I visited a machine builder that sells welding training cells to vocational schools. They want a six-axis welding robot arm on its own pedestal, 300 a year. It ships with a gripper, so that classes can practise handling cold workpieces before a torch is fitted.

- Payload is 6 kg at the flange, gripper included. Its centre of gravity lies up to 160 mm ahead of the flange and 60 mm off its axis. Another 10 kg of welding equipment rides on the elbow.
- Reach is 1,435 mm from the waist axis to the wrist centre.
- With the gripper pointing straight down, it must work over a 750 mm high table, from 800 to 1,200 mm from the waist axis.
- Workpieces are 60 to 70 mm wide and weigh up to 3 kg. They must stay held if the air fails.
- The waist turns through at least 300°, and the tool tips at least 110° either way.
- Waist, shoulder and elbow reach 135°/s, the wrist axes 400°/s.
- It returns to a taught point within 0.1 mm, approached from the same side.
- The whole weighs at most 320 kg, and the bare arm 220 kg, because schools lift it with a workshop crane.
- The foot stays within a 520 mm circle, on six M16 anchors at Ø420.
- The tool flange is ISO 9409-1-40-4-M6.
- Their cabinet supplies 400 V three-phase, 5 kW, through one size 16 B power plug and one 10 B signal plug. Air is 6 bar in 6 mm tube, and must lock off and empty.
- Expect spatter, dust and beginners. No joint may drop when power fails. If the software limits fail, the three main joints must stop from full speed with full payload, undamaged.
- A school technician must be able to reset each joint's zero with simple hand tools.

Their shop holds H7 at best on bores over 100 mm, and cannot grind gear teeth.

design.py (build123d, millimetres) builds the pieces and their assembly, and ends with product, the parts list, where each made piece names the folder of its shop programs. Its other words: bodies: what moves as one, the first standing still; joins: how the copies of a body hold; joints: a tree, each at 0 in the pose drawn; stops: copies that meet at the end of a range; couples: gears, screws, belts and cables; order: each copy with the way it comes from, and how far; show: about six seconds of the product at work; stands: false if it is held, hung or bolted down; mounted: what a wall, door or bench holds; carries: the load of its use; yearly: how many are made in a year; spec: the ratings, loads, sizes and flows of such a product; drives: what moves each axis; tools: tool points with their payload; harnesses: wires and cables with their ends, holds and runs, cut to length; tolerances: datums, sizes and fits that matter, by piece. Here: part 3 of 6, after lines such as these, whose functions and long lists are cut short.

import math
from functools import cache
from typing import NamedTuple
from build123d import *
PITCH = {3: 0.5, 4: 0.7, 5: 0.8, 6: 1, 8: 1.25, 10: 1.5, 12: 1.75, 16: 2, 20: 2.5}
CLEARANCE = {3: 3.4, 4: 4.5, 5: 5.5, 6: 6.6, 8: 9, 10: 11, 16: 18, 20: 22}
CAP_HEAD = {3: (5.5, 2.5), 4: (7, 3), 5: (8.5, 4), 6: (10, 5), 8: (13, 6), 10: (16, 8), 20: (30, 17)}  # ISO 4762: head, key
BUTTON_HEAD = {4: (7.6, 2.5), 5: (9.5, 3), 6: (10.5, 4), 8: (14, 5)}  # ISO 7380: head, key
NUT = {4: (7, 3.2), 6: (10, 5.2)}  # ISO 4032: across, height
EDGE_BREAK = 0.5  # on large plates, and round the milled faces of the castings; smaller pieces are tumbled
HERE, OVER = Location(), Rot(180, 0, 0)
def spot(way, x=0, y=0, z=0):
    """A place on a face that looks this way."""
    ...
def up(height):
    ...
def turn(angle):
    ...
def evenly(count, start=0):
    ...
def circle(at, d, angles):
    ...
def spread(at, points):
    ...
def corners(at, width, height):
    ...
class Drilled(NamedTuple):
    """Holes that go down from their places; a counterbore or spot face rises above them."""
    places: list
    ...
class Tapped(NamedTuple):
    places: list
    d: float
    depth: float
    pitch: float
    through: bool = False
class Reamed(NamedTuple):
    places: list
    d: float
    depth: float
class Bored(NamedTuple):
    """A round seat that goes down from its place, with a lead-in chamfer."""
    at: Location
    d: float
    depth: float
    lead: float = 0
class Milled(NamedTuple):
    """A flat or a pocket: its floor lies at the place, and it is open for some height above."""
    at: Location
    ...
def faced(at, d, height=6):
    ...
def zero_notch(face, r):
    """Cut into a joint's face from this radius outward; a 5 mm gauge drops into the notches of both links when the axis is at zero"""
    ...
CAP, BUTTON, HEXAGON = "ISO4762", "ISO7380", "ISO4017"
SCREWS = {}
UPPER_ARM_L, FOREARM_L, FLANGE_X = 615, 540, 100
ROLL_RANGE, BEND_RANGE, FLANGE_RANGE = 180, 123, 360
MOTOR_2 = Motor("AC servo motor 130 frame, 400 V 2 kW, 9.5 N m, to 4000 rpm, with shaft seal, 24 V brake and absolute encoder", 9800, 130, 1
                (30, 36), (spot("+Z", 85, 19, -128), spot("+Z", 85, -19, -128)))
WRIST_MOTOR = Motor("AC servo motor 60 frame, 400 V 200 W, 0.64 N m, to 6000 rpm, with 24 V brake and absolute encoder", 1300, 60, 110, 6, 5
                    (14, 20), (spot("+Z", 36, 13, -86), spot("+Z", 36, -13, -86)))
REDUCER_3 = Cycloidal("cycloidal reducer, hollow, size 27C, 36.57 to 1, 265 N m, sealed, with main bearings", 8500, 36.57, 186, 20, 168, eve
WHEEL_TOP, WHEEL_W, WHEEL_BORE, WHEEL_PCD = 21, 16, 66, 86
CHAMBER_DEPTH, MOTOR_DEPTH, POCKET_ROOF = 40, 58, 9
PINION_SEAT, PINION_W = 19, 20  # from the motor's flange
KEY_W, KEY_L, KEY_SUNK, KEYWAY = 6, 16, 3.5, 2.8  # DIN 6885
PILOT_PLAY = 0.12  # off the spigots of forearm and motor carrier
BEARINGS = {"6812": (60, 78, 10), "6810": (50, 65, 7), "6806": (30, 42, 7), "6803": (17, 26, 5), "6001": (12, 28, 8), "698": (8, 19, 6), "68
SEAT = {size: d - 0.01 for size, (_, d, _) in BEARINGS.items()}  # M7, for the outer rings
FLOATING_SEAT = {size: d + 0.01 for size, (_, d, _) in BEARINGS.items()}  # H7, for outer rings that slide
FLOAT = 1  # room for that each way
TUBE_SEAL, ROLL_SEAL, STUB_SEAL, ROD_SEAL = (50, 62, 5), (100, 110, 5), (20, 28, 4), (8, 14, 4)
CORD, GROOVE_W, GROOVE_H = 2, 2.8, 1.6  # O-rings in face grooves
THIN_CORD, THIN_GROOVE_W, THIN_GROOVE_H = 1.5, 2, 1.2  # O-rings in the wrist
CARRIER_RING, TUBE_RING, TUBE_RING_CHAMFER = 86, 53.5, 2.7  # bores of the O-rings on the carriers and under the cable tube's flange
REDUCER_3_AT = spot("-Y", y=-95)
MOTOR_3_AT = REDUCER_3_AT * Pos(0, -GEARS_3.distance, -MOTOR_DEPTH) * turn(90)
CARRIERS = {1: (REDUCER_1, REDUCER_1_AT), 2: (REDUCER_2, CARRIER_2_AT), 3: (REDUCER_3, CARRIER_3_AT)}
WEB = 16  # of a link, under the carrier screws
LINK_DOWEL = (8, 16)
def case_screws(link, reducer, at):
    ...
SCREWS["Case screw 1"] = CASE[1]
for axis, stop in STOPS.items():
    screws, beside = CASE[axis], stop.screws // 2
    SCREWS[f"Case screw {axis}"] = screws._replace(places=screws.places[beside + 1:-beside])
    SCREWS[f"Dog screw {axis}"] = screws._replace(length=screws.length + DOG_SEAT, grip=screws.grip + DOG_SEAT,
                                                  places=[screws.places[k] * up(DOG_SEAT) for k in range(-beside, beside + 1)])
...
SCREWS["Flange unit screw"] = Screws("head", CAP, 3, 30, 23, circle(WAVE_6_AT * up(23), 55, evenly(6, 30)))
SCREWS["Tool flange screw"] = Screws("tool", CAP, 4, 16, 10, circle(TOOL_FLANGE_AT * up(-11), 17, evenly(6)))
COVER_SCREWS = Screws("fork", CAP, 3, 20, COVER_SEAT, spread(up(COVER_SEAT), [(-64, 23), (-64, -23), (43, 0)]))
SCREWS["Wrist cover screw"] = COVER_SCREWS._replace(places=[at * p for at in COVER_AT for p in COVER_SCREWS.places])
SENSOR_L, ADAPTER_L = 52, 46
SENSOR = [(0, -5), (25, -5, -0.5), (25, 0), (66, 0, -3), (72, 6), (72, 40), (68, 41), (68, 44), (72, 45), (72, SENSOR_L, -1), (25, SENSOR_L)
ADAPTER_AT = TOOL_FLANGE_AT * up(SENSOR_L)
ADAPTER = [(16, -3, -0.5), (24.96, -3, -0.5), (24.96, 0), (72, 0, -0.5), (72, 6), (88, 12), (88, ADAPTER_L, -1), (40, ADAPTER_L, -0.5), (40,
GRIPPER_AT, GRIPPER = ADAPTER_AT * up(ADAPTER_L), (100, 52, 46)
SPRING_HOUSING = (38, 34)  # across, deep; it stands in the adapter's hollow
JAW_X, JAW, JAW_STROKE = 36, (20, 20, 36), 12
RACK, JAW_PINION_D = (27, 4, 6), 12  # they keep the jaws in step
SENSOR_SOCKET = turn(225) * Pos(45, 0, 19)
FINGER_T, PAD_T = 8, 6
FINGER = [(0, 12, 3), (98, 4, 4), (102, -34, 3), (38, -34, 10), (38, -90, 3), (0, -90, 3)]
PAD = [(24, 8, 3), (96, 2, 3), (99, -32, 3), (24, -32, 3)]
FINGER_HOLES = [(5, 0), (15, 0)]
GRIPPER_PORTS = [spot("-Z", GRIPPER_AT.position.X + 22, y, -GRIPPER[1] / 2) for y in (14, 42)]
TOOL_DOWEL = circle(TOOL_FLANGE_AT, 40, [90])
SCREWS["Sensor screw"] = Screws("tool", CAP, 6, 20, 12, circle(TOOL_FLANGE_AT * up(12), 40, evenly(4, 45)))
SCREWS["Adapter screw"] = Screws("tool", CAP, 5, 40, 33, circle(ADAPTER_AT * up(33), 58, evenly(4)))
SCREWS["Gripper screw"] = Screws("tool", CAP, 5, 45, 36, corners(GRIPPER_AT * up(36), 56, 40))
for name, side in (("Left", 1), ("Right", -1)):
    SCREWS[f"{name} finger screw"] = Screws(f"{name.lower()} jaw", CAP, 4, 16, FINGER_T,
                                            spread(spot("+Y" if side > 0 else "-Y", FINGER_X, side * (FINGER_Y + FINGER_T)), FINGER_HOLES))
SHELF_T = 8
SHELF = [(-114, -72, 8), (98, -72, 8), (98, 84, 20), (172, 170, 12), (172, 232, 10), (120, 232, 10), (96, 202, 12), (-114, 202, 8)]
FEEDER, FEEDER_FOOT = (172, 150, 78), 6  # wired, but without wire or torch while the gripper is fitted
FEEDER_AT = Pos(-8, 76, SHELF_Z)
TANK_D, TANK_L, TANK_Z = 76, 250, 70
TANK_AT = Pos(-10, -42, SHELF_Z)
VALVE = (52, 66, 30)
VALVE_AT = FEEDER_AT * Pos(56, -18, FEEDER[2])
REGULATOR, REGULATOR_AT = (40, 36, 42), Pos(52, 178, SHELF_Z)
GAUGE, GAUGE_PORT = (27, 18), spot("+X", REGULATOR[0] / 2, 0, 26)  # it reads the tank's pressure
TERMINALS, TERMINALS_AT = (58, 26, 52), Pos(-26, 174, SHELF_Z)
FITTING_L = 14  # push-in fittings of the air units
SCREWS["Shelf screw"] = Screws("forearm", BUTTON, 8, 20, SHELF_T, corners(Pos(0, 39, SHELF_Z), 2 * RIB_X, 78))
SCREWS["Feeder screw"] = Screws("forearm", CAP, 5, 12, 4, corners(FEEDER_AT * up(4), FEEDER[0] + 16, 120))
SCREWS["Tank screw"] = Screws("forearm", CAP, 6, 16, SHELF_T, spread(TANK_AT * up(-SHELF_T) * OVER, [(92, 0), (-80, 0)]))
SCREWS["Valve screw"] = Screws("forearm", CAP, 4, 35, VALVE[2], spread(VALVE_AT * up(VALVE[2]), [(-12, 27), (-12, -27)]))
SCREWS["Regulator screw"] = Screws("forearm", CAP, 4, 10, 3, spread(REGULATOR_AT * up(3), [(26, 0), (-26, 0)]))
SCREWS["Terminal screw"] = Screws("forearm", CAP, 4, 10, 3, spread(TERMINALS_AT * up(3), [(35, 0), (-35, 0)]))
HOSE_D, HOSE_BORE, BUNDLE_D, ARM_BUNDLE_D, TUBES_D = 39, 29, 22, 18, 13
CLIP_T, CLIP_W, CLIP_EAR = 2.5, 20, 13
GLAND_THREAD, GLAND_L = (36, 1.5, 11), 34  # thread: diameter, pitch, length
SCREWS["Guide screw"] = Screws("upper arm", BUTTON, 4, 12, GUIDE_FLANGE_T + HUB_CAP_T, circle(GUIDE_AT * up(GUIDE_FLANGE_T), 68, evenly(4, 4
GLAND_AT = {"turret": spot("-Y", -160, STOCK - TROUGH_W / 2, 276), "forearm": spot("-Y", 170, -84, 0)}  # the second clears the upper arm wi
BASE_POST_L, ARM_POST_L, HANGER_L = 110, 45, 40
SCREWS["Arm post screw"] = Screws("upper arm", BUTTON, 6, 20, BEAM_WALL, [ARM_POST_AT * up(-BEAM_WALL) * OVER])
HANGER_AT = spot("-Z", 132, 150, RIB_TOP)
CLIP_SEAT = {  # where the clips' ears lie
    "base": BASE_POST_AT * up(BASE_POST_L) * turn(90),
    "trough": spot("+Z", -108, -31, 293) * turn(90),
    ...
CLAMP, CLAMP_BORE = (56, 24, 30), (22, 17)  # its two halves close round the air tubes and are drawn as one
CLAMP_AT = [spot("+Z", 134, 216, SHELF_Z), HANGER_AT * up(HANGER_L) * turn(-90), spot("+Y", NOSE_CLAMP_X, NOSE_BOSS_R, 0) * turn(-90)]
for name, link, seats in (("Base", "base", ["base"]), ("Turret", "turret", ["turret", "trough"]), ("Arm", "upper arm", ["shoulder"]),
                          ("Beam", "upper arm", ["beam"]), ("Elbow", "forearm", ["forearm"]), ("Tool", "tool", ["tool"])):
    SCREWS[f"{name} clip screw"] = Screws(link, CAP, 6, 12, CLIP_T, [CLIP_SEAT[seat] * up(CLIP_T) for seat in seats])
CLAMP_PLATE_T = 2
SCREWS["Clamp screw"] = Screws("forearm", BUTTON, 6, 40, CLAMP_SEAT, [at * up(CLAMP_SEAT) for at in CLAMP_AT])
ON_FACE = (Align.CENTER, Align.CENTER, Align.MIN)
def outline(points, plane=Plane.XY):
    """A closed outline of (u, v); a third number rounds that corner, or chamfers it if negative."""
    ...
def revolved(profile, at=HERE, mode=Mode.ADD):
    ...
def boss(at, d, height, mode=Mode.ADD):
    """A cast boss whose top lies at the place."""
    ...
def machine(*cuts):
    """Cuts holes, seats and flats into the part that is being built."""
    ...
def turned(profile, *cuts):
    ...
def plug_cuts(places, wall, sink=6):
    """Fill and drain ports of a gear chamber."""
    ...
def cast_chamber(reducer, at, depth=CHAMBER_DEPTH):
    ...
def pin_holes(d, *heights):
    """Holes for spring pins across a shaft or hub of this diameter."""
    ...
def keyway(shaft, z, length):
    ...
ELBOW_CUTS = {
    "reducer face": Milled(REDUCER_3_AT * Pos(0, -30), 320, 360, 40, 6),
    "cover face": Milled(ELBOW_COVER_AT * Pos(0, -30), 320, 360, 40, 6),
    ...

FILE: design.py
@cache
def elbow_outside():
    right, left = REDUCER_3_AT.position.Y - STOCK, ELBOW_LEFT + STOCK
    back, front = BARREL_X[0] - STOCK, BARREL_X[1] + STOCK
    with BuildPart() as housing:
        revolved([(0, right), (ELBOW_D - 5, right), (ELBOW_D, 0), (ELBOW_D - 5, left), (0, left)], spot("+Y") * turn(90))
        for y, rib_y in zip((right, left), RIB_Y):
            with BuildSketch(Plane.XZ):
                RectangleRounded(POD_W, -POD_Z, POD_R, align=(Align.CENTER, Align.MAX))
            extrude(amount=-y, taper=1.2)
            with BuildSketch(Plane.XZ):
                with Locations((RIB_X, RIB_TOP + 4), (-RIB_X, RIB_TOP + 4)):
                    RectangleRounded(30, 56, 5, align=(Align.CENTER, Align.MAX))
            extrude(amount=-rib_y, taper=1.2)
        revolved([(0, back), (BARREL_D, back), (BARREL_D, front), (0, front)], CONE_AT * turn(-90))
        cast_chamber(REDUCER_3, REDUCER_3_AT)
    return housing.part


@cache
def elbow_room():
    wall, left = MOTOR_3_AT.position.Y + STOCK, ELBOW_LEFT + STOCK
    back, front = BARREL_X[0] - STOCK, BARREL_X[1] + STOCK
    with BuildPart() as room:
        revolved([(0, back), (BARREL_BORE, back), (BARREL_BORE, front), (0, front)], CONE_AT)
        revolved([(0, -100), (ELBOW_D - 8, -100), (ELBOW_D - 8, wall, 5), (0, wall)], spot("+Y") * turn(90), Mode.SUBTRACT)  # wall of the gear chamber
        with BuildSketch(Plane.XZ.offset(-wall)) as opening:
            Circle(ELBOW_ROOM_D / 2)
            RectangleRounded(POD_W - 2 * POD_WALL, -POD_Z - POD_WALL, POD_R - POD_WALL, align=(Align.CENTER, Align.MAX))
            fillet([v for v in opening.vertices() if -80 < v.Y < -40], 20)
        extrude(amount=wall - left)
        boss(ELBOW_EARTH_AT * up(STOCK), 16, 10, Mode.SUBTRACT)
    return room.part


def make_elbow_housing():
    with BuildPart() as housing:
        add(elbow_outside())
        add(elbow_room(), mode=Mode.SUBTRACT)
        machine(*ELBOW_CUTS.values())
    return housing.part


def make_elbow_cover():
    with BuildPart() as cover:
        with BuildSketch() as plan:
            Circle(ELBOW_D / 2 - 2)
            RectangleRounded(POD_W - 3, -POD_Z - 1.5, POD_R - 2, align=(Align.CENTER, Align.MAX))
            fillet([v for v in plan.vertices() if -80 < v.Y < -40], 6)
            with Locations(ELBOW_COVER_AT.inverse() * GROMMET_AT):
                Circle(GROMMET_HOLE / 2, mode=Mode.SUBTRACT)
        extrude(amount=ELBOW_COVER_T)
        machine(SCREWS["Elbow cover screw"].within(ELBOW_COVER_AT).holes())
    return cover.part


ROOT_TURNED = [(130, BARREL_X[1] - SPIGOT_L), (SPIGOT_D - PILOT_PLAY, BARREL_X[1] - SPIGOT_L, -0.8), (SPIGOT_D - PILOT_PLAY, BARREL_X[1]),
               (BARREL_D, BARREL_X[1], -0.5), (BARREL_D, CONE_ROOT, -1), (159.8, CONE_ROOT), (159.8, CONE_ROOT + 6)]  # it runs out in the cone, without a step
FOREARM_CUTS = {
    "nose face": faced(CONE_AT * up(NOSE_X), 200),
    "seal seat": Bored(CONE_AT * up(NOSE_X), ROLL_SEAL[1], ROLL_SEAL[2] + 1, 0.5),
    "flange room": Bored(CONE_AT * up(NOSE_X - 6), 102, 9),
    "unit room": Bored(CONE_AT * up(NOSE_X - 15), 96, NOSE_X - 15 - WAVE_4_X),
    "unit seat": Bored(WAVE_4_AT, 74, 20, 0.5),
    "unit screws": SCREWS["Roll unit screw"].threads(),
    "root screws": Drilled([p * up(-CONE_FLANGE) * OVER for p in SCREWS["Forearm screw"].places], CLEARANCE[6], CONE_FLANGE),
    "dowel": Drilled([FOREARM_DOWEL_AT * OVER], SMALL_DOWEL[0], SMALL_DOWEL[1] / 2 + 1),  # H7
    "zero notch": zero_notch(CONE_AT * up(NOSE_X) * turn(90), NOSE_D / 2 - 2.5),
    "boss holes": Tapped(NOSE_BOSSES, 6, 8, PITCH[6]),
    "gland face": faced(GLAND_AT["forearm"], 66),
    "gland": Tapped([GLAND_AT["forearm"]], GLAND_THREAD[0], 24, GLAND_THREAD[1], True),
    "clamp face": faced(CLAMP_AT[2], 30),
    "clamp screw": Tapped([CLAMP_AT[2]], 6, 10, 1)}


@cache
def forearm_outside():
    with BuildPart() as forearm:
        revolved(CONE, CONE_AT * turn(-45))
        boss(GLAND_AT["forearm"] * up(STOCK), 54, 22)
        fillet(forearm.edges(Select.NEW), 6)
        boss(CLAMP_AT[2] * up(2), 22, 18)
        for at in NOSE_BOSSES:
            boss(at, 20, 16)
            fillet(forearm.edges(Select.NEW), 2.5)
    return forearm.part


def make_forearm():
    with BuildPart() as forearm:
        add(forearm_outside())
        revolved(CONE_ROOM, CONE_AT, Mode.SUBTRACT)
        revolved([*ROOT_TURNED, (210, CONE_ROOT + 6), (210, 100), (130, 100)], CONE_AT, Mode.SUBTRACT)
        machine(*FOREARM_CUTS.values())
    return forearm.part


SHELF_AT = up(RIB_TOP)
SHELF_CUTS = {**{name: SCREWS[f"{name} screw"].within(SHELF_AT).threads(through=SHELF_T) for name in ("Feeder", "Regulator", "Terminal")},
              "Clamps": Tapped([Pos(at.position.X, at.position.Y, SHELF_T) for at in (CLAMP_AT[0], HANGER_AT)], 6, SHELF_T, 1, True)}


def equipment_shelf_blank():
    with BuildPart() as shelf:
        extrude(outline(SHELF), SHELF_T)
        machine(SCREWS["Shelf screw"].within(SHELF_AT).holes(), SCREWS["Tank screw"].within(SHELF_AT).holes())
    return shelf.part


def make_equipment_shelf():
    with BuildPart() as shelf:
        add(equipment_shelf_blank())
        chamfer([edge for side in shelf.faces().filter_by(Plane.XY) for edge in side.outer_wire().edges()], EDGE_BREAK)
        machine(*SHELF_CUTS.values())
    return shelf.part


# ---------------------------------------------------------------- wrist drive behind the elbow

ROLL_PULLEY_TURN = 165
CARRIER_CUTS = {"screws": SCREWS["Motor carrier screw"].within(CARRIER_AT).holes(sink=17),
                "cable holes": Drilled([CARRIER_AT.inverse() * p for p in CABLE_HOLES], 25, CARRIER_WALL + SPIGOT_L),
                "bracket screws": Tapped([CARRIER_AT.inverse() * p for places in SPACERS.values() for p in places], 5, CARRIER_WALL + SPIGOT_L, PITCH[5], True),
                "access hole": Drilled([up(CARRIER_WALL + STAGES[4][2]) * turn(ROLL_PULLEY_TURN) * hub_screw(ROLL_JOURNAL).places[0] * up(90)], 7, 16),  # to the roll pulley's screw
                "hood screws": SCREWS["Hood screw"].within(CARRIER_AT).threads(through=12)}
HOOD_AT = CARRIER_AT * up(HOOD_START + HOOD_L) * OVER
HOOD_HOLES = SCREWS["Hood screw"].within(HOOD_AT).holes(depth=3)


def make_motor_carrier():
    return turned(MOTOR_CARRIER, *CARRIER_CUTS.values())


def make_shaft_guard():
    return turned(SHAFT_GUARD)


def make_motor_hood():
    inner = BARREL_D - 2 * HOOD_T
    return turned([(0, 0), (BARREL_D, 0, HOOD_R + HOOD_T), (BARREL_D, HOOD_L), (inner, HOOD_L), (inner, HOOD_T, HOOD_R), (0, HOOD_T)], HOOD_HOLES)


BRACKET = [(-31, -30, 4), (-18, -30, 4), (-12, -49, 6), (12, -49, 6), (18, -30, 4), (31, -30, 6)]
BRACKET_CUTS = {"pilot": Bored(up(BRACKET_T), WRIST_MOTOR.pilot, BRACKET_T, 0.4),
                "screws": Tapped(circle(up(BRACKET_T), WRIST_MOTOR.pcd, evenly(4, 45)), 4, BRACKET_T, 0.7, True)}


def motor_bracket_blank():
    with BuildPart() as bracket:
        with BuildSketch():
            add(outline([*BRACKET, *((x, -y, r) for x, y, r in BRACKET[::-1])]))
            Circle(WRIST_MOTOR.pilot / 2 - 1, mode=Mode.SUBTRACT)
            with Locations(*ears(HERE)):
                SlotCenterToCenter(3, 5.8, mode=Mode.SUBTRACT)
        extrude(amount=BRACKET_T)
    return bracket.part


def make_motor_bracket():
    with BuildPart() as bracket:
        add(motor_bracket_blank())
        machine(*BRACKET_CUTS.values())
    return bracket.part


SHAFT_PINS = {"flange shaft": pin_holes(FLANGE_TUBE[1], STUB_IN / 2, SHAFT_6_L - STUB_IN / 2),
              "pulley stub": pin_holes(ROD_D, PULLEY_STUB_L - STUB_IN / 2),
              "gear stub": pin_holes(ROD_D, STUB_IN / 2, GEAR_STUB_L - STUB_TIP - MITRE_BACK + MITRE_PIN),
              "cross shaft": pin_holes(ROD_D, MITRE_PIN, SLEEVE_END + CROSS_LEVEL + PULLEY_PIN)}


def rod(start, end):
    return [(0, start), (ROD_D, start, -0.4), (ROD_D, end, -0.4), (0, end)]


def make_roll_shaft():
    return turned(SHAFT_4)


def make_bend_shaft():
    return turned(SHAFT_5)


def make_bend_journal():
    return turned(JOURNAL)


def make_bend_stub():
    return turned(BEND_STUB)


def make_flange_shaft():
    return turned(SHAFT_6, SHAFT_PINS["flange shaft"])


def make_pulley_stub():
    return turned(rod(0, PULLEY_STUB_L), SHAFT_PINS["pulley stub"])


def make_gear_stub():
    return turned(rod(0, GEAR_STUB_L), SHAFT_PINS["gear stub"])


def make_cross_shaft():
    return turned(rod(*CROSS_SHAFT), SHAFT_PINS["cross shaft"])


# ---------------------------------------------------------------- wrist

ROLL_FLANGE_CUTS = {"unit screws": SCREWS["Roll flange screw"].within(ROLL_FLANGE_AT).holes(sink=6),
                    "fork screws": SCREWS["Fork screw"].within(ROLL_FLANGE_AT).threads(through=ROLL_FLANGE_T + 2)}
FORK_BACK, TIP_SHOULDER = spot("-X", FORK_X), spot("-X", APEX[6] + MITRE_BACK + BEARINGS["MR128"][2])
FORK_CUTS = {
    "back": faced(FORK_BACK, 160),
    "left face": Milled(COVER_AT[0] * Pos(-15, 0), 168, 140, 10.5, 12),
    "right face": Milled(COVER_AT[1] * Pos(-15, 0), 168, 140, 10.5, 12),
    "shaft bearing": Bored(FORK_BACK, SEAT["6001"], APEX[5] - MITRE_BACK - FORK_X, 0.4),
    "gear room": Bored(spot("-X", APEX[5] - MITRE_BACK), SLEEVE_D, APEX[6] - APEX[5] + MITRE_BACK + 14),
    "hub room": Bored(spot("-X", APEX[6] + 14), MITRE_HUB + 2, MITRE_BACK - 14),
    "tip bearing": Bored(spot("-X", APEX[6] + MITRE_BACK), SEAT["MR128"], BEARINGS["MR128"][2]),
    "tip undercut": Bored(TIP_SHOULDER * OVER, 12.2, 0.8),
    "tip relief": Bored(TIP_SHOULDER, 10.5, 0.5),  # it leaves a flat shoulder for the outer ring
    "left sleeve": Bored(CROSS_AT[5] * up(CHEEK), SLEEVE_D, CHEEK - 4, 0.8),
    "right sleeve": Bored(CROSS_AT[6] * up(CHEEK), SLEEVE_D, CHEEK - 4, 0.8),
    "unit seat": Bored(COVER_AT[0], 62, CHEEK - GAP + 1, 0.4),
    "unit screws": SCREWS["Bend unit screw"].threads(through=CHEEK - GAP),
    "bearing seat": Bored(COVER_AT[1], SEAT["6810"], BEARINGS["6810"][2], 0.4),
    "bearing shoulder": Bored(COVER_AT[1] * up(-BEARINGS["6810"][2]), 61, 3),
    "cover screws": SCREWS["Wrist cover screw"].threads(),
    "idler screws": SCREWS["Idler screw"].threads(),
    "flange screws": SCREWS["Fork screw"].holes(sink=36),
    "sleeve screws": Tapped([p * up(10) for p in SLEEVE_SCREWS], 5, 12, 0.8, True),
    "sleeve screw ways": Drilled([p * up(30) for p in SLEEVE_SCREWS], 6, 20),
    **plug_cuts(WRIST_PLUGS["fork"], 24, 12),
    "roll notch": zero_notch(FORK_BACK * turn(-90), 49),
    "bend notch": zero_notch(spot("+X", KNUCKLE_R + 2.5), GAP - 2.5)}


def make_roll_flange():
    return turned(ROLL_FLANGE, *ROLL_FLANGE_CUTS.values())


def teardrop(r, x, half, plane=Plane.XY):
    """A circle with tangents to a flat end at x."""
    angle = math.atan2(half, abs(x)) + math.acos(r / math.hypot(x, half))
    u, v = math.copysign(1, x) * r * math.cos(angle), r * math.sin(angle)
    with BuildSketch(plane) as sketch:
        with BuildLine():
            Polyline((u, v), (x, half), (x, -half), (u, -v))
            ThreePointArc((u, -v), (-math.copysign(r, x), 0), (u, v))
        make_face()
    return sketch.sketch


@cache
def fork_outside():
    with BuildPart() as fork:
        loft([teardrop(KNUCKLE_R + swell, FORK_X + 2, NECK_HALF + swell, Plane.XZ.offset(y)) for y, swell in ((-CHEEK - 2, 0), (0, 2), (CHEEK + 2, 0))], ruled=True)
        revolved(FORK_COLLAR, CONE_AT)
    return fork.part


def fork_gap():
    """The head swings in here; the root is a wedge that lets it fold back."""
    slant = math.radians(180 - BEND_RANGE)
    tip, high = -FORK_ROOT / math.sin(slant), 60
    back = tip - high / math.tan(slant)
    with BuildPart() as gap:
        extrude(outline([(tip, 0, 6), (back, -high), (high, -high), (high, high), (back, high)], Plane.XZ), GAP, both=True)
    return gap.part


def make_wrist_fork():
    with BuildPart() as fork:
        add(fork_outside())
        add(fork_gap(), mode=Mode.SUBTRACT)
        machine(*FORK_CUTS.values())
        groove(FORK_RING, -THIN_GROOVE_H, FORK_BACK, THIN_CORD, THIN_GROOVE_W)
    return fork.part


WRIST_HEAD_CUTS = {
    "unit room": Bored(spot("+Y", y=HEAD_HALF), 64, HEAD_HALF - WAVE_5_FACE - 2),
    "unit pilot": Bored(spot("+Y", y=WAVE_5_FACE + 2), 48, 2, 0.3),
    "trunnion seat": Bored(spot("-Y", y=-HEAD_HALF), SLEEVE_D, HEAD_HALF - 4, 0.8),
    "nose seat": Bored(WAVE_6_AT, SLEEVE_D, HEAD_NOSE - 4, 0.8),
    "trunnion screws": SCREWS["Trunnion screw"].holes(skip=CHEEK + 1.5 - HEAD_HALF),
    "nose screws": SCREWS["Flange unit screw"].threads(),
    **plug_cuts(WRIST_PLUGS["head"], 20),
    "zero notch": zero_notch(WAVE_6_AT, HEAD_NOSE_D / 2 - 3)}


def head_profile(plane=Plane.XY):
    return teardrop(HEAD_R, HEAD_FRONT, HEAD_NOSE_D / 2 + 0.5, plane)


def make_wrist_head():
    with BuildPart() as head:
        extrude(head_profile(Plane.XZ), HEAD_HALF, both=True)
        with Locations(spot("+X", HEAD_FRONT)):
            Cylinder(HEAD_NOSE_D / 2, HEAD_NOSE - HEAD_FRONT, align=ON_FACE)
        machine(*WRIST_HEAD_CUTS.values())
    return head.part


TRUNNION_HOLES = SCREWS["Trunnion screw"].within(CROSS_AT[7]).holes(depth=CHEEK + 1.5 - HEAD_HALF)


def ringed(profile, z, *cuts):
    """A turned piece with an O-ring's groove in the spigot that closes a gear chamber."""
    root, low, high = SLEEVE_D - 2 * THIN_GROOVE_H, z - THIN_GROOVE_W / 2, z + THIN_GROOVE_W / 2
    with BuildPart() as piece:
        revolved(profile)
        revolved([(root, low), (SLEEVE_D + 1, low), (SLEEVE_D + 1, high), (root, high)], mode=Mode.SUBTRACT)
        machine(*cuts)
    return piece.part


def make_bearing_sleeve():
    return ringed(SLEEVE, RING_Z["sleeve"])


def make_trunnion():
    return ringed(TRUNNION, RING_Z["trunnion"], TRUNNION_HOLES)


IDLER_THREAD = Tapped([Pos(0, IDLER_Y, IDLER_ARM_T)], 4, IDLER_ARM_T, PITCH[4], True)


def idler_arm_blank():
    with BuildPart() as arm:
        with BuildSketch():
            side, tail, tip = IDLER_ARM_W / 2, IDLER_SCREW_Y[1] - 7.5, IDLER_Y + 4.5
            add(outline([(-side, tail, 4), (side, tail, 4), (side, tip, 5), (-side, tip, 5)]))
            with Locations(*[(0, y) for y in IDLER_SCREW_Y]):
                SlotCenterToCenter(IDLER_TRAVEL, CLEARANCE[3], rotation=90, mode=Mode.SUBTRACT)
        extrude(amount=IDLER_ARM_T)
    return arm.part


def make_idler_arm():
    with BuildPart() as arm:
        add(idler_arm_blank())
        machine(IDLER_THREAD)
    return arm.part


WRIST_COVER_CUTS = {"joint face": faced(spot("-Z"), 240), "flange room": Bored(spot("-Z"), 80, 11), "belt room": Milled(spot("-Z", -38, 0, 17), 108, 32, 15, 17),
                    "hub room": Milled(spot("-Z", -38, 0, 22), 96, 20, 9.5, 5), "arm room": Bored(spot("-Z", IDLER_X, IDLER_SCREW_Y[1]), 20, 9),
                    "idler room": Bored(spot("-Z", IDLER_X, IDLER_Y), IDLER_D + 4, 17), "screws": COVER_SCREWS.holes(sink=12)._replace(sink_d=10)}


def wrist_cover_section(z, knuckle, r):
    x = COVER_TAIL
    sin = (knuckle - r) / -x
    cos = math.sqrt(1 - sin * sin)
    big, small = (-knuckle * sin, knuckle * cos), (x - r * sin, r * cos)
    with BuildSketch(Plane.XY.offset(z)) as plan:
        with BuildLine():
            ThreePointArc((big[0], -big[1]), (knuckle, 0), big)
            Line(big, small)
            ThreePointArc(small, (x - r, 0), (small[0], -small[1]))
            Line((small[0], -small[1]), (big[0], -big[1]))
        make_face()
    return plan.sketch


def wrist_cover_casting():
    with BuildPart() as cover:
        loft([wrist_cover_section(*section) for section in COVER_DOME])
        for at in COVER_SCREWS.places:
            boss(at * up(2), 8.5, COVER_SEAT + 4)
    return cover.part


def make_wrist_cover():
    with BuildPart() as cover:
        add(wrist_cover_casting())
        machine(*WRIST_COVER_CUTS.values())
    return cover.part


TOOL_FLANGE_CUTS = {"unit pilot": Bored(spot("-Z", z=-TOOL_FLANGE_L), 42, 2, 0.4), "tool pilot": Bored(HERE, 25, 11, 0.5),
                    "unit screws": SCREWS["Tool flange screw"].within(TOOL_FLANGE_AT).holes(),
                    "tool screws": SCREWS["Sensor screw"].within(TOOL_FLANGE_AT).threads(),
                    "dowel": Reamed([TOOL_FLANGE_AT.inverse() * TOOL_DOWEL[0]], 6, 7), "zero notch": zero_notch(spot("-Z", z=-TOOL_FLANGE_L), 23)}
ADAPTER_CUTS = {"sensor screws": SCREWS["Adapter screw"].within(ADAPTER_AT).holes(sink=13), "gripper screws": SCREWS["Gripper screw"].within(ADAPTER_AT).threads()}


def make_tool_flange():
    return turned(TOOL_FLANGE, *TOOL_FLANGE_CUTS.values())

def make_gripper_adapter():
    return turned(ADAPTER, *ADAPTER_CUTS.values())


FINGER_DRILLED = Drilled(spread(up(FINGER_T), FINGER_HOLES), CLEARANCE[4], FINGER_T)


def make_finger():
    with BuildPart() as finger:
        extrude(outline(FINGER), FINGER_T)
        machine(FINGER_DRILLED)
    return finger.part


def make_finger_pad():
    with BuildPart() as pad:
        extrude(outline(PAD), PAD_T)
    return pad.part


# ---------------------------------------------------------------- standard parts

def hexagon(across, z, height, mode=Mode.ADD):
    with BuildSketch(Plane.XY.offset(z)) as plan:
        RegularPolygon(across / 2, 6, major_radius=False)
    extrude(plan.sketch, height, mode=mode)


def block(width, length, height, r, z=0):
    with BuildSketch(Plane.XY.offset(z)) as plan:
        RectangleRounded(width, length, r)
    extrude(plan.sketch, height)


def make_ring(bore, d, height):
    return turned([(bore, 0), (d, 0), (d, height), (bore, height)])


@cache
def make_screw(standard, d, length):
    with BuildPart() as screw:
        if standard == HEXAGON:
            revolved([(0, -length), (d, -length), (d, 0), (0, 0)])
            hexagon(1.5 * d, 0, 0.625 * d)
        elif standard == CAP:
            head, key = CAP_HEAD[d]
            revolved([(0, -length), (d, -length), (d, 0), (head, 0), (head, d, -d / 10), (0, d)])
            hexagon(key, d, -0.55 * d, Mode.SUBTRACT)
        else:
            head, key = BUTTON_HEAD[d]
            revolved([(0, -length), (d, -length), (d, 0), (head, 0), (head, 0.1 * d), (0.85 * d, 0.55 * d), (0, 0.55 * d)])
            hexagon(key, 0.55 * d, -0.35 * d, Mode.SUBTRACT)
    return screw.part


def make_nut(d):
    across, height = NUT[d]
    with BuildPart() as nut:
        hexagon(across, 0, height)
        machine(Bored(up(height), d, height))
    return nut.part


def make_set_screw(d, length):
    with BuildPart() as screw:
        revolved([(0, -length), (d, -length, -0.12 * d), (d, 0), (0, 0)])
        hexagon(d / 2, 0, -d / 2, Mode.SUBTRACT)
    return screw.part


def make_dowel(d, length):
    return turned([(0, 0), (d, 0, -d / 10), (d, length, -d / 10), (0, length)])


def make_spring_pin(length):
    with BuildPart() as pin:  # ISO 8752, as it sits in its hole
        Cylinder(PIN_D / 2, length)
        Cylinder(PIN_D / 2 - 0.5, length, mode=Mode.SUBTRACT)
        Box(0.3, PIN_D, length, align=(Align.CENTER, Align.MIN, Align.CENTER), mode=Mode.SUBTRACT)
    return pin.part


def make_standoff(d, length):
    with BuildPart() as standoff:
        hexagon({3: 5.5, 6: 10}[d], 0, length)
        revolved([(0, -STANDOFF_STUD[d]), (d, -STANDOFF_STUD[d]), (d, 0), (0, 0)])
        machine(Drilled([up(length)], d, 2 * d))
    return standoff.part


ARM_POST_THREADS = Tapped([up(ARM_POST_L), OVER], 6, 14, PITCH[6])


def make_arm_post():
    with BuildPart() as post:
        hexagon(10, 0, ARM_POST_L)
        machine(ARM_POST_THREADS)
    return post.part


def make_plug():
    with BuildPart() as plug:  # DIN 908 M10 x 1
        revolved([(0, -8), (10, -8), (10, 0), (14, 0), (14, 3, -0.4), (0, 3)])
        hexagon(5, 3, -5, Mode.SUBTRACT)
    return plug.part


def make_key():
    with BuildPart() as key:
        with BuildSketch(Plane.YZ):
            SlotOverall(KEY_L, KEY_W, rotation=90)
        extrude(amount=KEY_W)
    return key.part


def key_at(motor):
    return Pos(motor.shaft / 2 - KEY_SUNK, 0, PINION_SEAT + PINION_W / 2 - 0.5)


def make_bearing(size, ring):
    bore, d, width = BEARINGS[size]
    race = bore + (0.4 if size == "MR128" else 0.32) * (d - bore)
    return make_ring(bore, race, width) if ring == "inner" else make_ring(race + 0.06, d, width)


def make_lip_seal(bore, d, width):
    return turned([(bore + 1, 0), (d, 0), (d, width, -0.4), (d - 3, width), (d - 3, 1.5), (bore + 3.4, 1.5), (bore + 3.4, width - 0.5), (bore + 1, width - 0.5), (bore, width - 1.5)])


def make_o_ring(bore, cord=CORD):
    with BuildPart() as ring:
        Torus((bore + cord) / 2, cord / 2)
    return ring.part


def o_ring_bore(unit):
    return unit.pilot + 2


def groove(bore, depth, at=HERE, cord=CORD, width=GROOVE_W):
    middle = bore + cord
    revolved([(middle - width, 0), (middle + width, 0), (middle + width, depth), (middle - width, depth)], at, Mode.SUBTRACT)


# ---------------------------------------------------------------- motors and reducers

MOTOR_PARTS = {"stator": (0, 0.58), "brake": (0.58, 0.8), "encoder": (0.8, 1)}  # shares of the length


def motor_room(motor, part):
    """Diameter, bottom and top of the room for the magnet core, the brake disc or the code disc."""
    start, end = MOTOR_PARTS[part]
    return 0.55 * motor.frame, -end * motor.length + 7, -start * motor.length - (motor.flange + 4 if part == "stator" else 7)


def make_motor_part(motor, part):
    start, end = (-share * motor.length for share in MOTOR_PARTS[part])
    channel = motor.frame / math.sqrt(2) - motor.pcd / 2 + CAP_HEAD[motor.screw][0] / 2 + 1.5
    room, low, high = motor_room(motor, part)
    with BuildPart() as case:
        with BuildSketch(Plane.XY.offset(end)):
            Rectangle(motor.frame, motor.frame)
            with GridLocations(motor.frame, motor.frame, 2, 2):
                Circle(channel, mode=Mode.SUBTRACT)
        extrude(amount=start - end)
        chamfer(case.faces().sort_by(Axis.Z)[0].edges(), 0.03 * motor.frame if part == "encoder" else 0.5)
        for mouth in motor.sockets:
            if end < mouth.position.Z < start:
                with Locations(mouth):
                    Box(2 * mouth.position.X - motor.frame, *motor.socket, align=(Align.CENTER, Align.CENTER, Align.MAX))
        if part == "stator":
            block(motor.frame, motor.frame, motor.flange, 0.16 * motor.frame, -motor.flange)
            revolved([(0, 0), (motor.pilot, 0), (motor.pilot, motor.pilot_h, -0.5), (0, motor.pilot_h)])
            machine(Drilled(circle(HERE, motor.pcd, evenly(4, 45)), CLEARANCE[motor.screw], motor.flange))
            if motor != WRIST_MOTOR:
                groove(o_ring_bore(motor), -GROOVE_H)
        machine(Bored(up(high), room, high - low), Bored(up(motor.pilot_h), motor.shaft + 6.06, motor.pilot_h + motor.length - 7))
    return case.part


def shaft_thread(motor):
    return Tapped([up(motor.shaft_l)], 6, 14, 1)


def make_rotor(motor):
    shoulder = motor.pilot_h if motor == WRIST_MOTOR else PINION_SEAT
    with BuildPart() as rotor:
        revolved([(0, 8 - motor.length), (motor.shaft + 6, 8 - motor.length), (motor.shaft + 6, shoulder), (motor.shaft, shoulder), (motor.shaft, motor.shaft_l, -0.5), (0, motor.shaft_l)])
        for part in MOTOR_PARTS:
            room, low, high = motor_room(motor, part)
            low, high = (low + 0.1, high - 0.1) if part == "stator" else (low + 1, low + 4)
            revolved([(0, low), (room - 1, low), (room - 1, high), (0, high)])
        if motor != WRIST_MOTOR:
            add(key_at(motor) * make_key(), mode=Mode.SUBTRACT)
            machine(shaft_thread(motor))
    return rotor.part


def make_reducer_case(reducer):
    bore, ring, top = reducer.carrier + 0.1, reducer.carrier - 10, reducer.face - 6
    lower = min(bore, reducer.pilot - 8)
    with BuildPart() as case:
        revolved([(lower, -reducer.pilot_h), (reducer.pilot, -reducer.pilot_h, -1), (reducer.pilot, 0), (reducer.flange_d, 0), (reducer.flange_d, reducer.flange, -0.5),
                  (reducer.body, reducer.flange), (reducer.body, top, -1), (bore, top), (bore, 24), (ring, 24), (ring, 2), (lower, 2)])
        groove(o_ring_bore(reducer), GROOVE_H)
        machine(case_screws("", reducer, HERE).holes())
    return case.part


CARRIER_THREADS = {axis: SCREWS[f"Carrier screw {axis}"].within(at).threads() for axis, (_, at) in CARRIERS.items()}


def make_reducer_carrier(reducer, axis):
    """Output flange, hold flange, three posts and the two cycloidal discs."""
    d, low, within = reducer.carrier, 1 - reducer.pilot_h, CARRIERS[axis][1].inverse()
    with BuildPart() as carrier:
        revolved([(0, 24.1), (d, 24.1), (d, reducer.face, -0.5), (0, reducer.face)])
        with Locations(*circle(up(1), 0.7 * d, evenly(3))):
            Cylinder(0.07 * d, 24, align=ON_FACE)
        revolved([(0, low), (d, low), (d, 1.9), (0, 1.9)])
        with Locations((1.5, 0, 3), (-1.5, 0, 13.5)):
            Cylinder(d / 2 - 7, 9.5, align=ON_FACE)
        machine(Bored(up(low) * OVER, 36.1 if axis == 2 else WHEEL_BORE + 0.1, 26 - low), CARRIER_THREADS[axis])
        machine(Bored(up(reducer.face), {1: TUBE_SEAL[0] + 0.2, 2: 20.1, 3: 43}[axis], reducer.face))
        machine(Drilled([within * OUTLETS[axis] * up(-WEB)], OUTLET_D, reducer.face - 24), Drilled([within * LINK_DOWELS[axis]], LINK_DOWEL[0], LINK_DOWEL[1] / 2))
        groove(CARRIER_RING, -GROOVE_H, up(reducer.face))
    return carrier.part


def make_centre_gear(bore):
    journal, low = BEARINGS["6812"][0], -CHAMBER_DEPTH - BEARINGS["6812"][2]
    return turned([(bore, low), (journal, low, -0.5), (journal, -CHAMBER_DEPTH), (WHEEL_BORE - 1, -CHAMBER_DEPTH), (WHEEL_BORE, 1 - CHAMBER_DEPTH), (WHEEL_BORE, -WHEEL_TOP),
                   (100, -WHEEL_TOP), (100, 7 - WHEEL_TOP), (WHEEL_BORE, 7 - WHEEL_TOP), (WHEEL_BORE, 25.9, -0.8), (bore, 25.9)], WHEEL_SCREWS.threads(through=7))


def make_input_gear():
    low = PINION_SEAT - CHAMBER_DEPTH
    with BuildPart() as gear:
        revolved([(MOTOR_2.shaft, low, -0.5), (36, low), (36, 25.9), (20, 25.9), (20, INPUT_GEAR_TOP), (CLEARANCE[6], INPUT_GEAR_TOP), (CLEARANCE[6], low + PINION_W), (MOTOR_2.shaft, low + PINION_W)])
        keyway(MOTOR_2.shaft, low, PINION_W)
    return gear.part


WAVE_HOLES = {4: SCREWS["Roll unit screw"].within(WAVE_4_AT).holes(), 5: SCREWS["Bend unit screw"].within(WAVE_5_AT).holes(), 6: SCREWS["Flange unit screw"].within(WAVE_6_AT).holes()}
WAVE_THREADS = {4: SCREWS["Roll flange screw"].within(Pos(-FOREARM_L, 0) * WAVE_4_AT).threads(), 5: SCREWS["Trunnion screw"].within(WAVE_5_AT).threads(),
                6: SCREWS["Tool flange screw"].within(WAVE_6_AT).threads()}


def make_roll_generator():
    with BuildPart() as generator:
        revolved(WAVE_4_INPUT)
        slit_hub(hub_screw(ROLL_JOURNAL, COUPLING_Z))
    return generator.part


# ---------------------------------------------------------------- belts, pulleys and mitre gears

def hub_thread(screw):
    return screw.threads(through=14)


def slit_hub(screw):
    """Slits a hub on +X, frees that half from what lies above it, and drills it for its screw."""
    with Locations(up(screw.places[0].position.Z + CLAMP_HUB / 2)):
        Box(30, CLAMP_SLIT, CLAMP_HUB + PULLEY_BOSS, align=(Align.MIN, Align.CENTER, Align.MAX), mode=Mode.SUBTRACT)
        Box(30, 60, 0.4, align=(Align.MIN, Align.CENTER, Align.MAX), mode=Mode.SUBTRACT)
    machine(screw.holes(sink=14)._replace(sink_d=5.8), hub_thread(screw))


def belt_track(teeth, flanged):
    r = pitch_radius(teeth) - BELT_LAND
    with BuildSketch() as track:
        Circle(r)
        with PolarLocations(r - 0.3, teeth):
            Circle(0.95, mode=Mode.SUBTRACT)
    extrude(track.sketch, TRACK_W / 2, both=True)
    if flanged:
        with Locations(up(-TRACK_W / 2), up(TRACK_W / 2 - PULLEY_FLANGE)):
            Cylinder(r + 2, PULLEY_FLANGE, align=ON_FACE)


def make_clamp_pulley(teeth, bore, *cuts, flanged=True):
    with BuildPart() as pulley:
        belt_track(teeth, flanged)
        hub_d, hub_end = bore + 2 * CLAMP_WALL, PULLEY_BOSS - PULLEY_FOOT
        revolved([(0, -PULLEY_FOOT), (bore + 2, -PULLEY_FOOT), (bore + 2, hub_end), (hub_d, hub_end), (hub_d, -TRACK_W / 2), (0, -TRACK_W / 2)])
        machine(Bored(up(TRACK_W / 2), bore, PULLEY_FOOT + TRACK_W / 2), *cuts)
        slit_hub(hub_screw(bore))
    return pulley.part


BEND_PULLEY_SEAT = Bored(up(TRACK_W / 2), FLOATING_SEAT["698"], BEARINGS["698"][2] + FLOAT, 0.3)


def make_cross_pulley(flanged):
    with BuildPart() as pulley:
        belt_track(CROSS_TEETH, flanged)
        top = CROSS_PULLEY_L - CROSS_LEVEL
        revolved([(0, -CROSS_LEVEL), (ROD_D + 2, -CROSS_LEVEL), (ROD_D + 2, 0), (PIN_HUB[0] - 0.4, 0), (PIN_HUB[0] - 0.4, top, -0.5), (0, top)])
        machine(Bored(up(top), ROD_D, CROSS_PULLEY_L), pin_holes(PIN_HUB[0], PULLEY_PIN))
    return pulley.part


def make_belt(teeth_a, teeth_b, distance, idler=False):
    wheels = [(Vector(), pitch_radius(teeth_a)), (Vector(distance, 0), pitch_radius(teeth_b))]  # clockwise
    if idler:
        wheels.insert(1, (Vector(distance + IDLER_X, IDLER_Y), -IDLER_D / 2 - BELT_BACK))
    spans = list(zip(wheels, wheels[1:] + wheels[:1]))
    outward = [(q - p).normalized().rotate(Axis.Z, math.degrees(math.acos((a - b) / (q - p).length))) for (p, a), (q, b) in spans]
    with BuildPart() as belt:
        with BuildSketch():
            for out, mode in ((BELT_BACK, Mode.ADD), (-BELT_LAND, Mode.SUBTRACT)):
                with BuildLine():
                    for ((p, a), (q, b)), normal, following in zip(spans, outward, outward[1:] + outward[:1]):
                        start, end = p + normal * (a + out), q + normal * (b + out)
                        along = (end - start).normalized()
                        teeth = [start + along * (k * BELT_PITCH + s) - normal * deep for k in range(3, int((end - start).length / BELT_PITCH) - 2)
                                 for s, deep in ((-1, 0), (-0.5, BELT_TOOTH), (0.5, BELT_TOOTH), (1, 0))]
                        Polyline(start, *teeth * (out < 0), end)
                        TangentArc(end, q + following * (b + out), tangent=along)
                make_face(mode=mode)
        extrude(amount=BELT_W / 2, both=True)
    return belt.part


def make_idler_stud():
    with BuildPart() as stud:
        top = IDLER_Z + IDLER_W + 0.05
        revolved([(0, -IDLER_ARM_T + 0.2), (4, -IDLER_ARM_T + 0.2), (4, top), (6, top), (6, top + 0.8), (0, top + 0.8)])
        hexagon(7, 0, IDLER_Z - 0.05)
    return stud.part


def make_mitre_gear(bore, *cuts):
    """Its cone's apex is the origin."""
    r, lean = MITRE_MODULE * MITRE_TEETH / 2, math.sqrt(0.5)
    toe = 1 - MITRE_FACE * lean / r
    flank = [(0.93, -1.3), (0.87, -0.5), (0.74, 0), (0.58, 0.45), (0.38, 0.9)]  # half thickness and height on the back cone
    heel = [Vector(r + h * lean, side * s, r - h * lean) for side in (1, -1) for s, h in flank[::side]]
    root = (2 * (r - 1.2 * lean), r + 1.2 * lean)
    with BuildPart() as gear:
        tooth = loft([Face(Wire.make_polygon([p * share for p in heel])) for share in (1, toe)], ruled=True, mode=Mode.PRIVATE)
        revolved([(bore, toe * root[1] - 0.1), (toe * root[0] - 0.2, toe * root[1] - 0.1), (root[0] + 0.2, root[1] + 0.1), (MITRE_HUB, root[1] + 1), (MITRE_HUB, MITRE_BACK - 0.5),
                  (bore + 1.5, MITRE_BACK - 0.5), (bore + 1.5, MITRE_BACK), (bore, MITRE_BACK)])
        with PolarLocations(0, MITRE_TEETH):
            add(tooth)
        machine(*cuts)
    return gear.part


# ---------------------------------------------------------------- tool

SENSOR_THREADS = [SCREWS[name].within(TOOL_FLANGE_AT).threads() for name in ("Adapter screw", "Tool clip screw")]
PORT_THREADS = Tapped([GRIPPER_AT.inverse() * port for port in GRIPPER_PORTS], 5, 5, PITCH[5])
JAW_Z = GRIPPER[2] - 14
JAW_AT = [GRIPPER_AT * turn(angle) * Pos(JAW_X, 0, JAW_Z) for angle in (0, 180)]
JAW_THREADS = SCREWS["Left finger screw"].within(JAW_AT[0]).threads()


def make_collision_sensor():
    with BuildPart() as sensor:
        revolved(SENSOR)
        with Locations(SENSOR_SOCKET * Pos(-3, 0, -4)):  # the switch's socket
            Box(20, 14, 12, align=(Align.CENTER, Align.CENTER, Align.MAX))
        stubs(8, [SENSOR_SOCKET], 5)
        machine(SCREWS["Sensor screw"].within(TOOL_FLANGE_AT).holes(sink=SENSOR_L), *SENSOR_THREADS,
                Milled(TOOL_FLANGE_AT.inverse() * CLIP_SEAT["tool"], 30, 22, 2, 3),
                Drilled([TOOL_FLANGE_AT.inverse() * TOOL_DOWEL[0] * OVER], 6.02, 6))
    return sensor.part


def jaw_guide(length, play, mode=Mode.ADD):
    Box(length, JAW[1] + 2 * play, JAW[2], align=ON_FACE, mode=mode)
    Box(length, JAW[1] + 6 + 2 * play, 6 + 2 * play, align=ON_FACE, mode=mode)


def make_gripper_body():
    with BuildPart() as body:
        block(*GRIPPER, 4)
        with Locations(*[(side * (JAW_X - JAW_STROKE / 2), 0, JAW_Z - 0.03) for side in (1, -1)]):
            jaw_guide(JAW[0] + JAW_STROKE, 0.03, Mode.SUBTRACT)
        with Locations(up(JAW_Z - 0.03)):  # room for the racks
            Box(2 * JAW_X, JAW[1] + 0.06, RACK[2] + 0.06, align=ON_FACE, mode=Mode.SUBTRACT)
        d, depth = SPRING_HOUSING
        revolved([(0, -depth), (d, -depth, -1), (d, -2), (39.96, -2, -0.5), (39.96, 0), (0, 0)])  # pilot, and housing of the closing spring
        machine(SCREWS["Gripper screw"].within(GRIPPER_AT).holes(sink=12), PORT_THREADS, Bored(up(JAW_Z), 5.03, 8))
    return body.part


def make_gripper_jaw():
    with BuildPart() as jaw:
        jaw_guide(JAW[0], 0)
        with Locations((-JAW[0] / 2, JAW_PINION_D / 2)):
            Box(*RACK, align=(Align.MAX, Align.MIN, Align.MIN))
        machine(JAW_THREADS)
    return jaw.part


def make_gripper_pinion():
    return turned([(0, -8), (5, -8), (5, 0), (JAW_PINION_D - 0.06, 0), (JAW_PINION_D - 0.06, RACK[2]), (0, RACK[2])])


ELBOW_MOUTH = spot("-X", -20, 0, 24)


def make_air_elbow():
    with BuildPart() as elbow:
        revolved([(0, -4), (5, -4), (5, 0), (11, 0), (11, 12), (15, 12), (15, 33, 4), (0, 33)])
        stubs(13, [ELBOW_MOUTH], 20)
    return elbow.part


# ---------------------------------------------------------------- units on the elbow, sockets and clips

def stubs(d, mouths, length=FITTING_L + 2):
    """Push-in fittings or sockets, each standing behind its mouth."""
    with Locations(*mouths):
        Cylinder(d / 2, length, align=(Align.CENTER, Align.CENTER, Align.MAX))


def pipe_port(at):
    d, pitch, length = PIPE_THREAD
    return Tapped([at], d, length + 2, pitch)


FEEDER_SOCKET = spot("-X", -FEEDER[0] / 2 - FITTING_L, 40, 44)
FEEDER_THREADS = SCREWS["Valve screw"].within(FEEDER_AT).threads()
TANK_PORTS = [spot(way, side * (TANK_L / 2 + FITTING_L - 6), 0, TANK_Z) for way, side in (("-X", -1), ("+X", 1))]
VALVE_PORTS = [spot("+X", VALVE[0] / 2 + FITTING_L, y, 16) for y in (-20, 0, 20)]
VALVE_SOCKET = spot("-X", -VALVE[0] / 2 - 6, 0, 16)
REGULATOR_PORTS = [spot("+Y", 0, REGULATOR[1] / 2 + FITTING_L, 20), spot("+Z", -13, 0, REGULATOR[2] + FITTING_L)]
TERMINAL_SOCKETS = [spot("+Y", 0, TERMINALS[1] / 2 + 4, 22), *(spot("+Z", x, 0, TERMINALS[2] + 4) for x in (0, -19, 19))]  # inlet, valve, feeder, sensor


def make_wire_feeder():
    length, width, height = FEEDER
    with BuildPart() as feeder:
        block(length, width, height - FEEDER_FOOT, 10, FEEDER_FOOT)
        fillet(feeder.faces().sort_by(Axis.Z)[-1].edges(), 5)
        with Locations((24, 0, FEEDER_FOOT)):  # seam between motor and roller case
            Box(2, width + 2, height, align=ON_FACE, mode=Mode.SUBTRACT)
            Box(2, width - 6, height - FEEDER_FOOT - 3, align=ON_FACE)
        with Locations((0, 60), (0, -60)):  # rails
            Box(length + 30, 16, 4, align=ON_FACE)
            Box(length - 30, 16, FEEDER_FOOT, align=ON_FACE)
        with Locations((54, 56, height)):  # latch of the roller case
            Box(34, 14, 6, align=ON_FACE)
        revolved([(8, -2), (30, -2), (30, 6), (20, 6), (20, 16, -1), (8, 16)], spot("+X", length / 2, 10, 36))  # wire outlet
        stubs(15, [FEEDER_SOCKET])
        machine(SCREWS["Feeder screw"].within(FEEDER_AT).holes(), FEEDER_THREADS)
    return feeder.part


TANK_THREADS = SCREWS["Tank screw"].within(TANK_AT).threads()


def make_air_tank():
    with BuildPart() as tank:
        revolved([(0, -TANK_L / 2), (TANK_D, -TANK_L / 2, 12), (TANK_D, TANK_L / 2, 12), (0, TANK_L / 2)], spot("+X", z=TANK_Z))
        with Locations(*[tuple(p.position) for p in TANK_THREADS.places]):
            Box(20, 36, TANK_Z - TANK_D / 2 + 8, align=ON_FACE)
        stubs(12, TANK_PORTS)
        for x in (-100, -5):  # blanking plugs in its spare ports
            add(Pos(x, 0, TANK_Z) * Rot(-25, 0, 0) * up(TANK_D / 2 - 1) * make_plug())
        machine(TANK_THREADS)
    return tank.part


def make_valve():
    with BuildPart() as valve:
        block(*VALVE, 3)
        with Locations((0, 10, VALVE[2]), (0, -10, VALVE[2])):  # seams between its slices
            Box(VALVE[0], 1, 2, mode=Mode.SUBTRACT)
        stubs(11, [*VALVE_PORTS, VALVE_SOCKET])
        machine(SCREWS["Valve screw"].within(VALVE_AT).holes())
    return valve.part


def make_regulator():
    with BuildPart() as regulator:
        block(*REGULATOR, 5)
        block(REGULATOR[0] + 22, 20, 3, 4)
        revolved([(0, 0), (22, 0), (20, 16, 3), (0, 16)], Pos(7, 0, REGULATOR[2]))
        stubs(11, REGULATOR_PORTS)
        machine(SCREWS["Regulator screw"].within(REGULATOR_AT).holes(), pipe_port(GAUGE_PORT))
    return regulator.part


def make_terminal_box():
    with BuildPart() as box:
        block(*TERMINALS, 4)
        block(TERMINALS[0] + 22, 18, 3, 4)
        stubs(15, TERMINAL_SOCKETS)
        machine(SCREWS["Terminal screw"].within(TERMINALS_AT).holes())
    return box.part


def make_panel_socket(socket):
    """Power comes in on pins, so that the cable's live contacts are covered."""
    length, (columns, rows) = socket.cutout[0] + 10, socket.contacts
    contacts = spread(up(14), [(8 * i - 4 * (columns - 1), 5 * j - 2.5 * (rows - 1)) for i in range(columns) for j in range(rows)])
    with BuildPart() as housing:
        block(*socket.flange, SOCKET_T, 3)
        block(length, 40, 28, 4)
        block(socket.cutout[0] - 2, socket.cutout[1] - 2, SOCKET_BACK, 2, -SOCKET_BACK)
        with BuildSketch(Plane.XY.offset(14)):  # locking lever
            with Locations((0, -12)):
                RectangleRounded(length + 3, 36, 2)
                Rectangle(length - 0.2, 30, mode=Mode.SUBTRACT)
        extrude(amount=10)
        machine(Milled(up(14), length - 8, 33, 2, 14), Drilled(corners(up(SOCKET_T), *socket.holes), CLEARANCE[4], SOCKET_T))
        if socket == POWER_SOCKET:
            with Locations(*contacts):
                Cylinder(1.25, 9, align=ON_FACE)
            with Locations((length / 2 - 7, 0, 14), (7 - length / 2, 0, 14)):  # the earth blades make first and break last
                Box(1.5, 10, 13, align=ON_FACE)
        else:
            machine(Drilled(contacts, 2, 6))
    return housing.part


def make_air_inlet():
    with BuildPart() as inlet:
        revolved([(6, -INLET_BACK), (12, -INLET_BACK), (12, -8), (14, -8), (14, 0), (6, 0)])
        hexagon(17, 0, INLET_H)
        machine(pipe_port(up(INLET_H)), Bored(up(INLET_H), 4, INLET_H))
    return inlet.part


def pipe_stub(across, height):
    """A male pipe thread under its hexagon."""
    d, _, length = PIPE_THREAD
    revolved([(0, -length), (d, -length, -0.6), (d, 0), (0, 0)])
    hexagon(across, 0, height)


def make_exhaust_valve():
    """Its handle stands open, and is drawn as one with the body."""
    side, length = EXHAUST_VALVE
    with BuildPart() as valve:
        pipe_stub(14, 5)
        block(side, side, length, 3, 5)
        stubs(12, [up(5 + length + FITTING_L)])
        stubs(9, [spot("-Y", 0, -side / 2 - 10, 5 + length / 2)], 12)  # silencer
        with Locations(spot("+Y", 0, side / 2, 5 + length / 2)):  # handle, with an eye for a padlock
            Cylinder(8, 4, align=ON_FACE)
            Box(5, length, 15, align=ON_FACE)
        machine(Bored(spot("+X", 2.5, side / 2 + 9, length - 1), 6.5, 5), Bored(up(5 + length + FITTING_L), 6, FITTING_L),
                Bored(up(5 + length), 4, 5 + length + PIPE_THREAD[2]))
    return valve.part


def make_gauge():
    d, height = GAUGE
    with BuildPart() as gauge:
        pipe_stub(12, 5)
        revolved([(0, 5), (d, 5, 2), (d, height, -0.5), (d - 3, height), (d - 3, height - 1), (0, height - 1)])
        with Locations(*circle(up(height - 1), d - 8, range(-45, 226, 27))):  # ticks, one to the bar
            Box(3, 0.5, 0.6, mode=Mode.SUBTRACT)
        with Locations(up(height - 1) * turn(225)):  # pointer
            Box(d / 2 - 6, 0.8, 0.4, align=(Align.MIN, Align.CENTER, Align.MIN))
    return gauge.part


def make_earth_stud():
    with BuildPart() as stud:
        revolved([(0, -EARTH_STUD_L), (6, -EARTH_STUD_L), (6, 16), (0, 16)])
        hexagon(13, 0, 5)
        hexagon(10, 5, 5)
    return stud.part

def make_earth_bar():
    with BuildPart() as bar:
        Box(*EARTH_BAR, align=ON_FACE)
        machine(Drilled(circle(up(EARTH_BAR[2]), EARTH_BAR_HOLES, evenly(2)), CLEARANCE[6], EARTH_BAR[2]))
        ways = [(EARTH_PITCH * (k - (EARTH_WAYS - 1) / 2), 0) for k in range(EARTH_WAYS)]
        machine(Drilled(spread(EARTH_MOUTH, ways), 4, EARTH_BAR[1] - 1))
        stubs(5, spread(up(EARTH_BAR[2] + 3), ways), 4)  # clamping screws
    return bar.part


def make_battery():
    with BuildPart() as battery:
        block(*BATTERY, 5)
        block(BATTERY[0] + 18, 12, 3, 3)
        machine(SCREWS["Battery screw"].within(BATTERY_AT).holes())
    return battery.part


def clip_eye(d):
    return spot("+Y", d / 2 + CLIP_T + CLIP_EAR, 0, d / 2 + CLIP_T)


def make_clip(d):
    eye = clip_eye(d)
    with BuildPart() as clip:
        with Locations((-7, 0)):
            Box(eye.position.X + 7, CLIP_W, CLIP_T, align=(Align.MIN, Align.CENTER, Align.MIN))
        with Locations(eye):
            Cylinder(d / 2 + CLIP_T - 0.1, CLIP_W)
            Cylinder(d / 2 + 0.1, CLIP_W, mode=Mode.SUBTRACT)
        machine(Drilled([up(CLIP_T)], CLEARANCE[6], CLIP_T))
    return clip.part


CLAMP_EYE = spot("+Y", CLAMP_BORE[0], 0, CLAMP_BORE[1])


def make_tube_clamp():
    with BuildPart() as clamp:
        with BuildSketch(Plane.XZ):
            with Locations((-12, 0)):
                RectangleRounded(CLAMP[0], CLAMP[2], 3, align=Align.MIN)
            with Locations(CLAMP_BORE):
                Circle(TUBES_D / 2, mode=Mode.SUBTRACT)
        extrude(amount=CLAMP[1] / 2, both=True)
        machine(Drilled([up(CLAMP[2])], CLEARANCE[6], CLAMP[2]))
    return clamp.part


def make_clamp_plate():
    with BuildPart() as plate:
        with BuildSketch():
            with Locations((CLAMP[0] / 2 - 12, 0)):
                RectangleRounded(CLAMP[0] - 6, CLAMP[1], 2)
        extrude(amount=CLAMP_PLATE_T)
        machine(Drilled([up(CLAMP_PLATE_T)], CLEARANCE[6], CLAMP_PLATE_T))
    return plate.part


def make_hose_gland(seat, throat):
    d, _, length = GLAND_THREAD
    with BuildPart() as gland:
        revolved([(0, -length), (d, -length), (d, 0), (HOSE_D + 7, 0), (HOSE_D + 7, GLAND_L, 1), (0, GLAND_L)])
        hexagon(HOSE_D + 8, 0, 8)
        machine(Bored(up(GLAND_L), seat, GLAND_L - 8, 0.8), Bored(up(8), throat, 8 + length))
    return gland.part
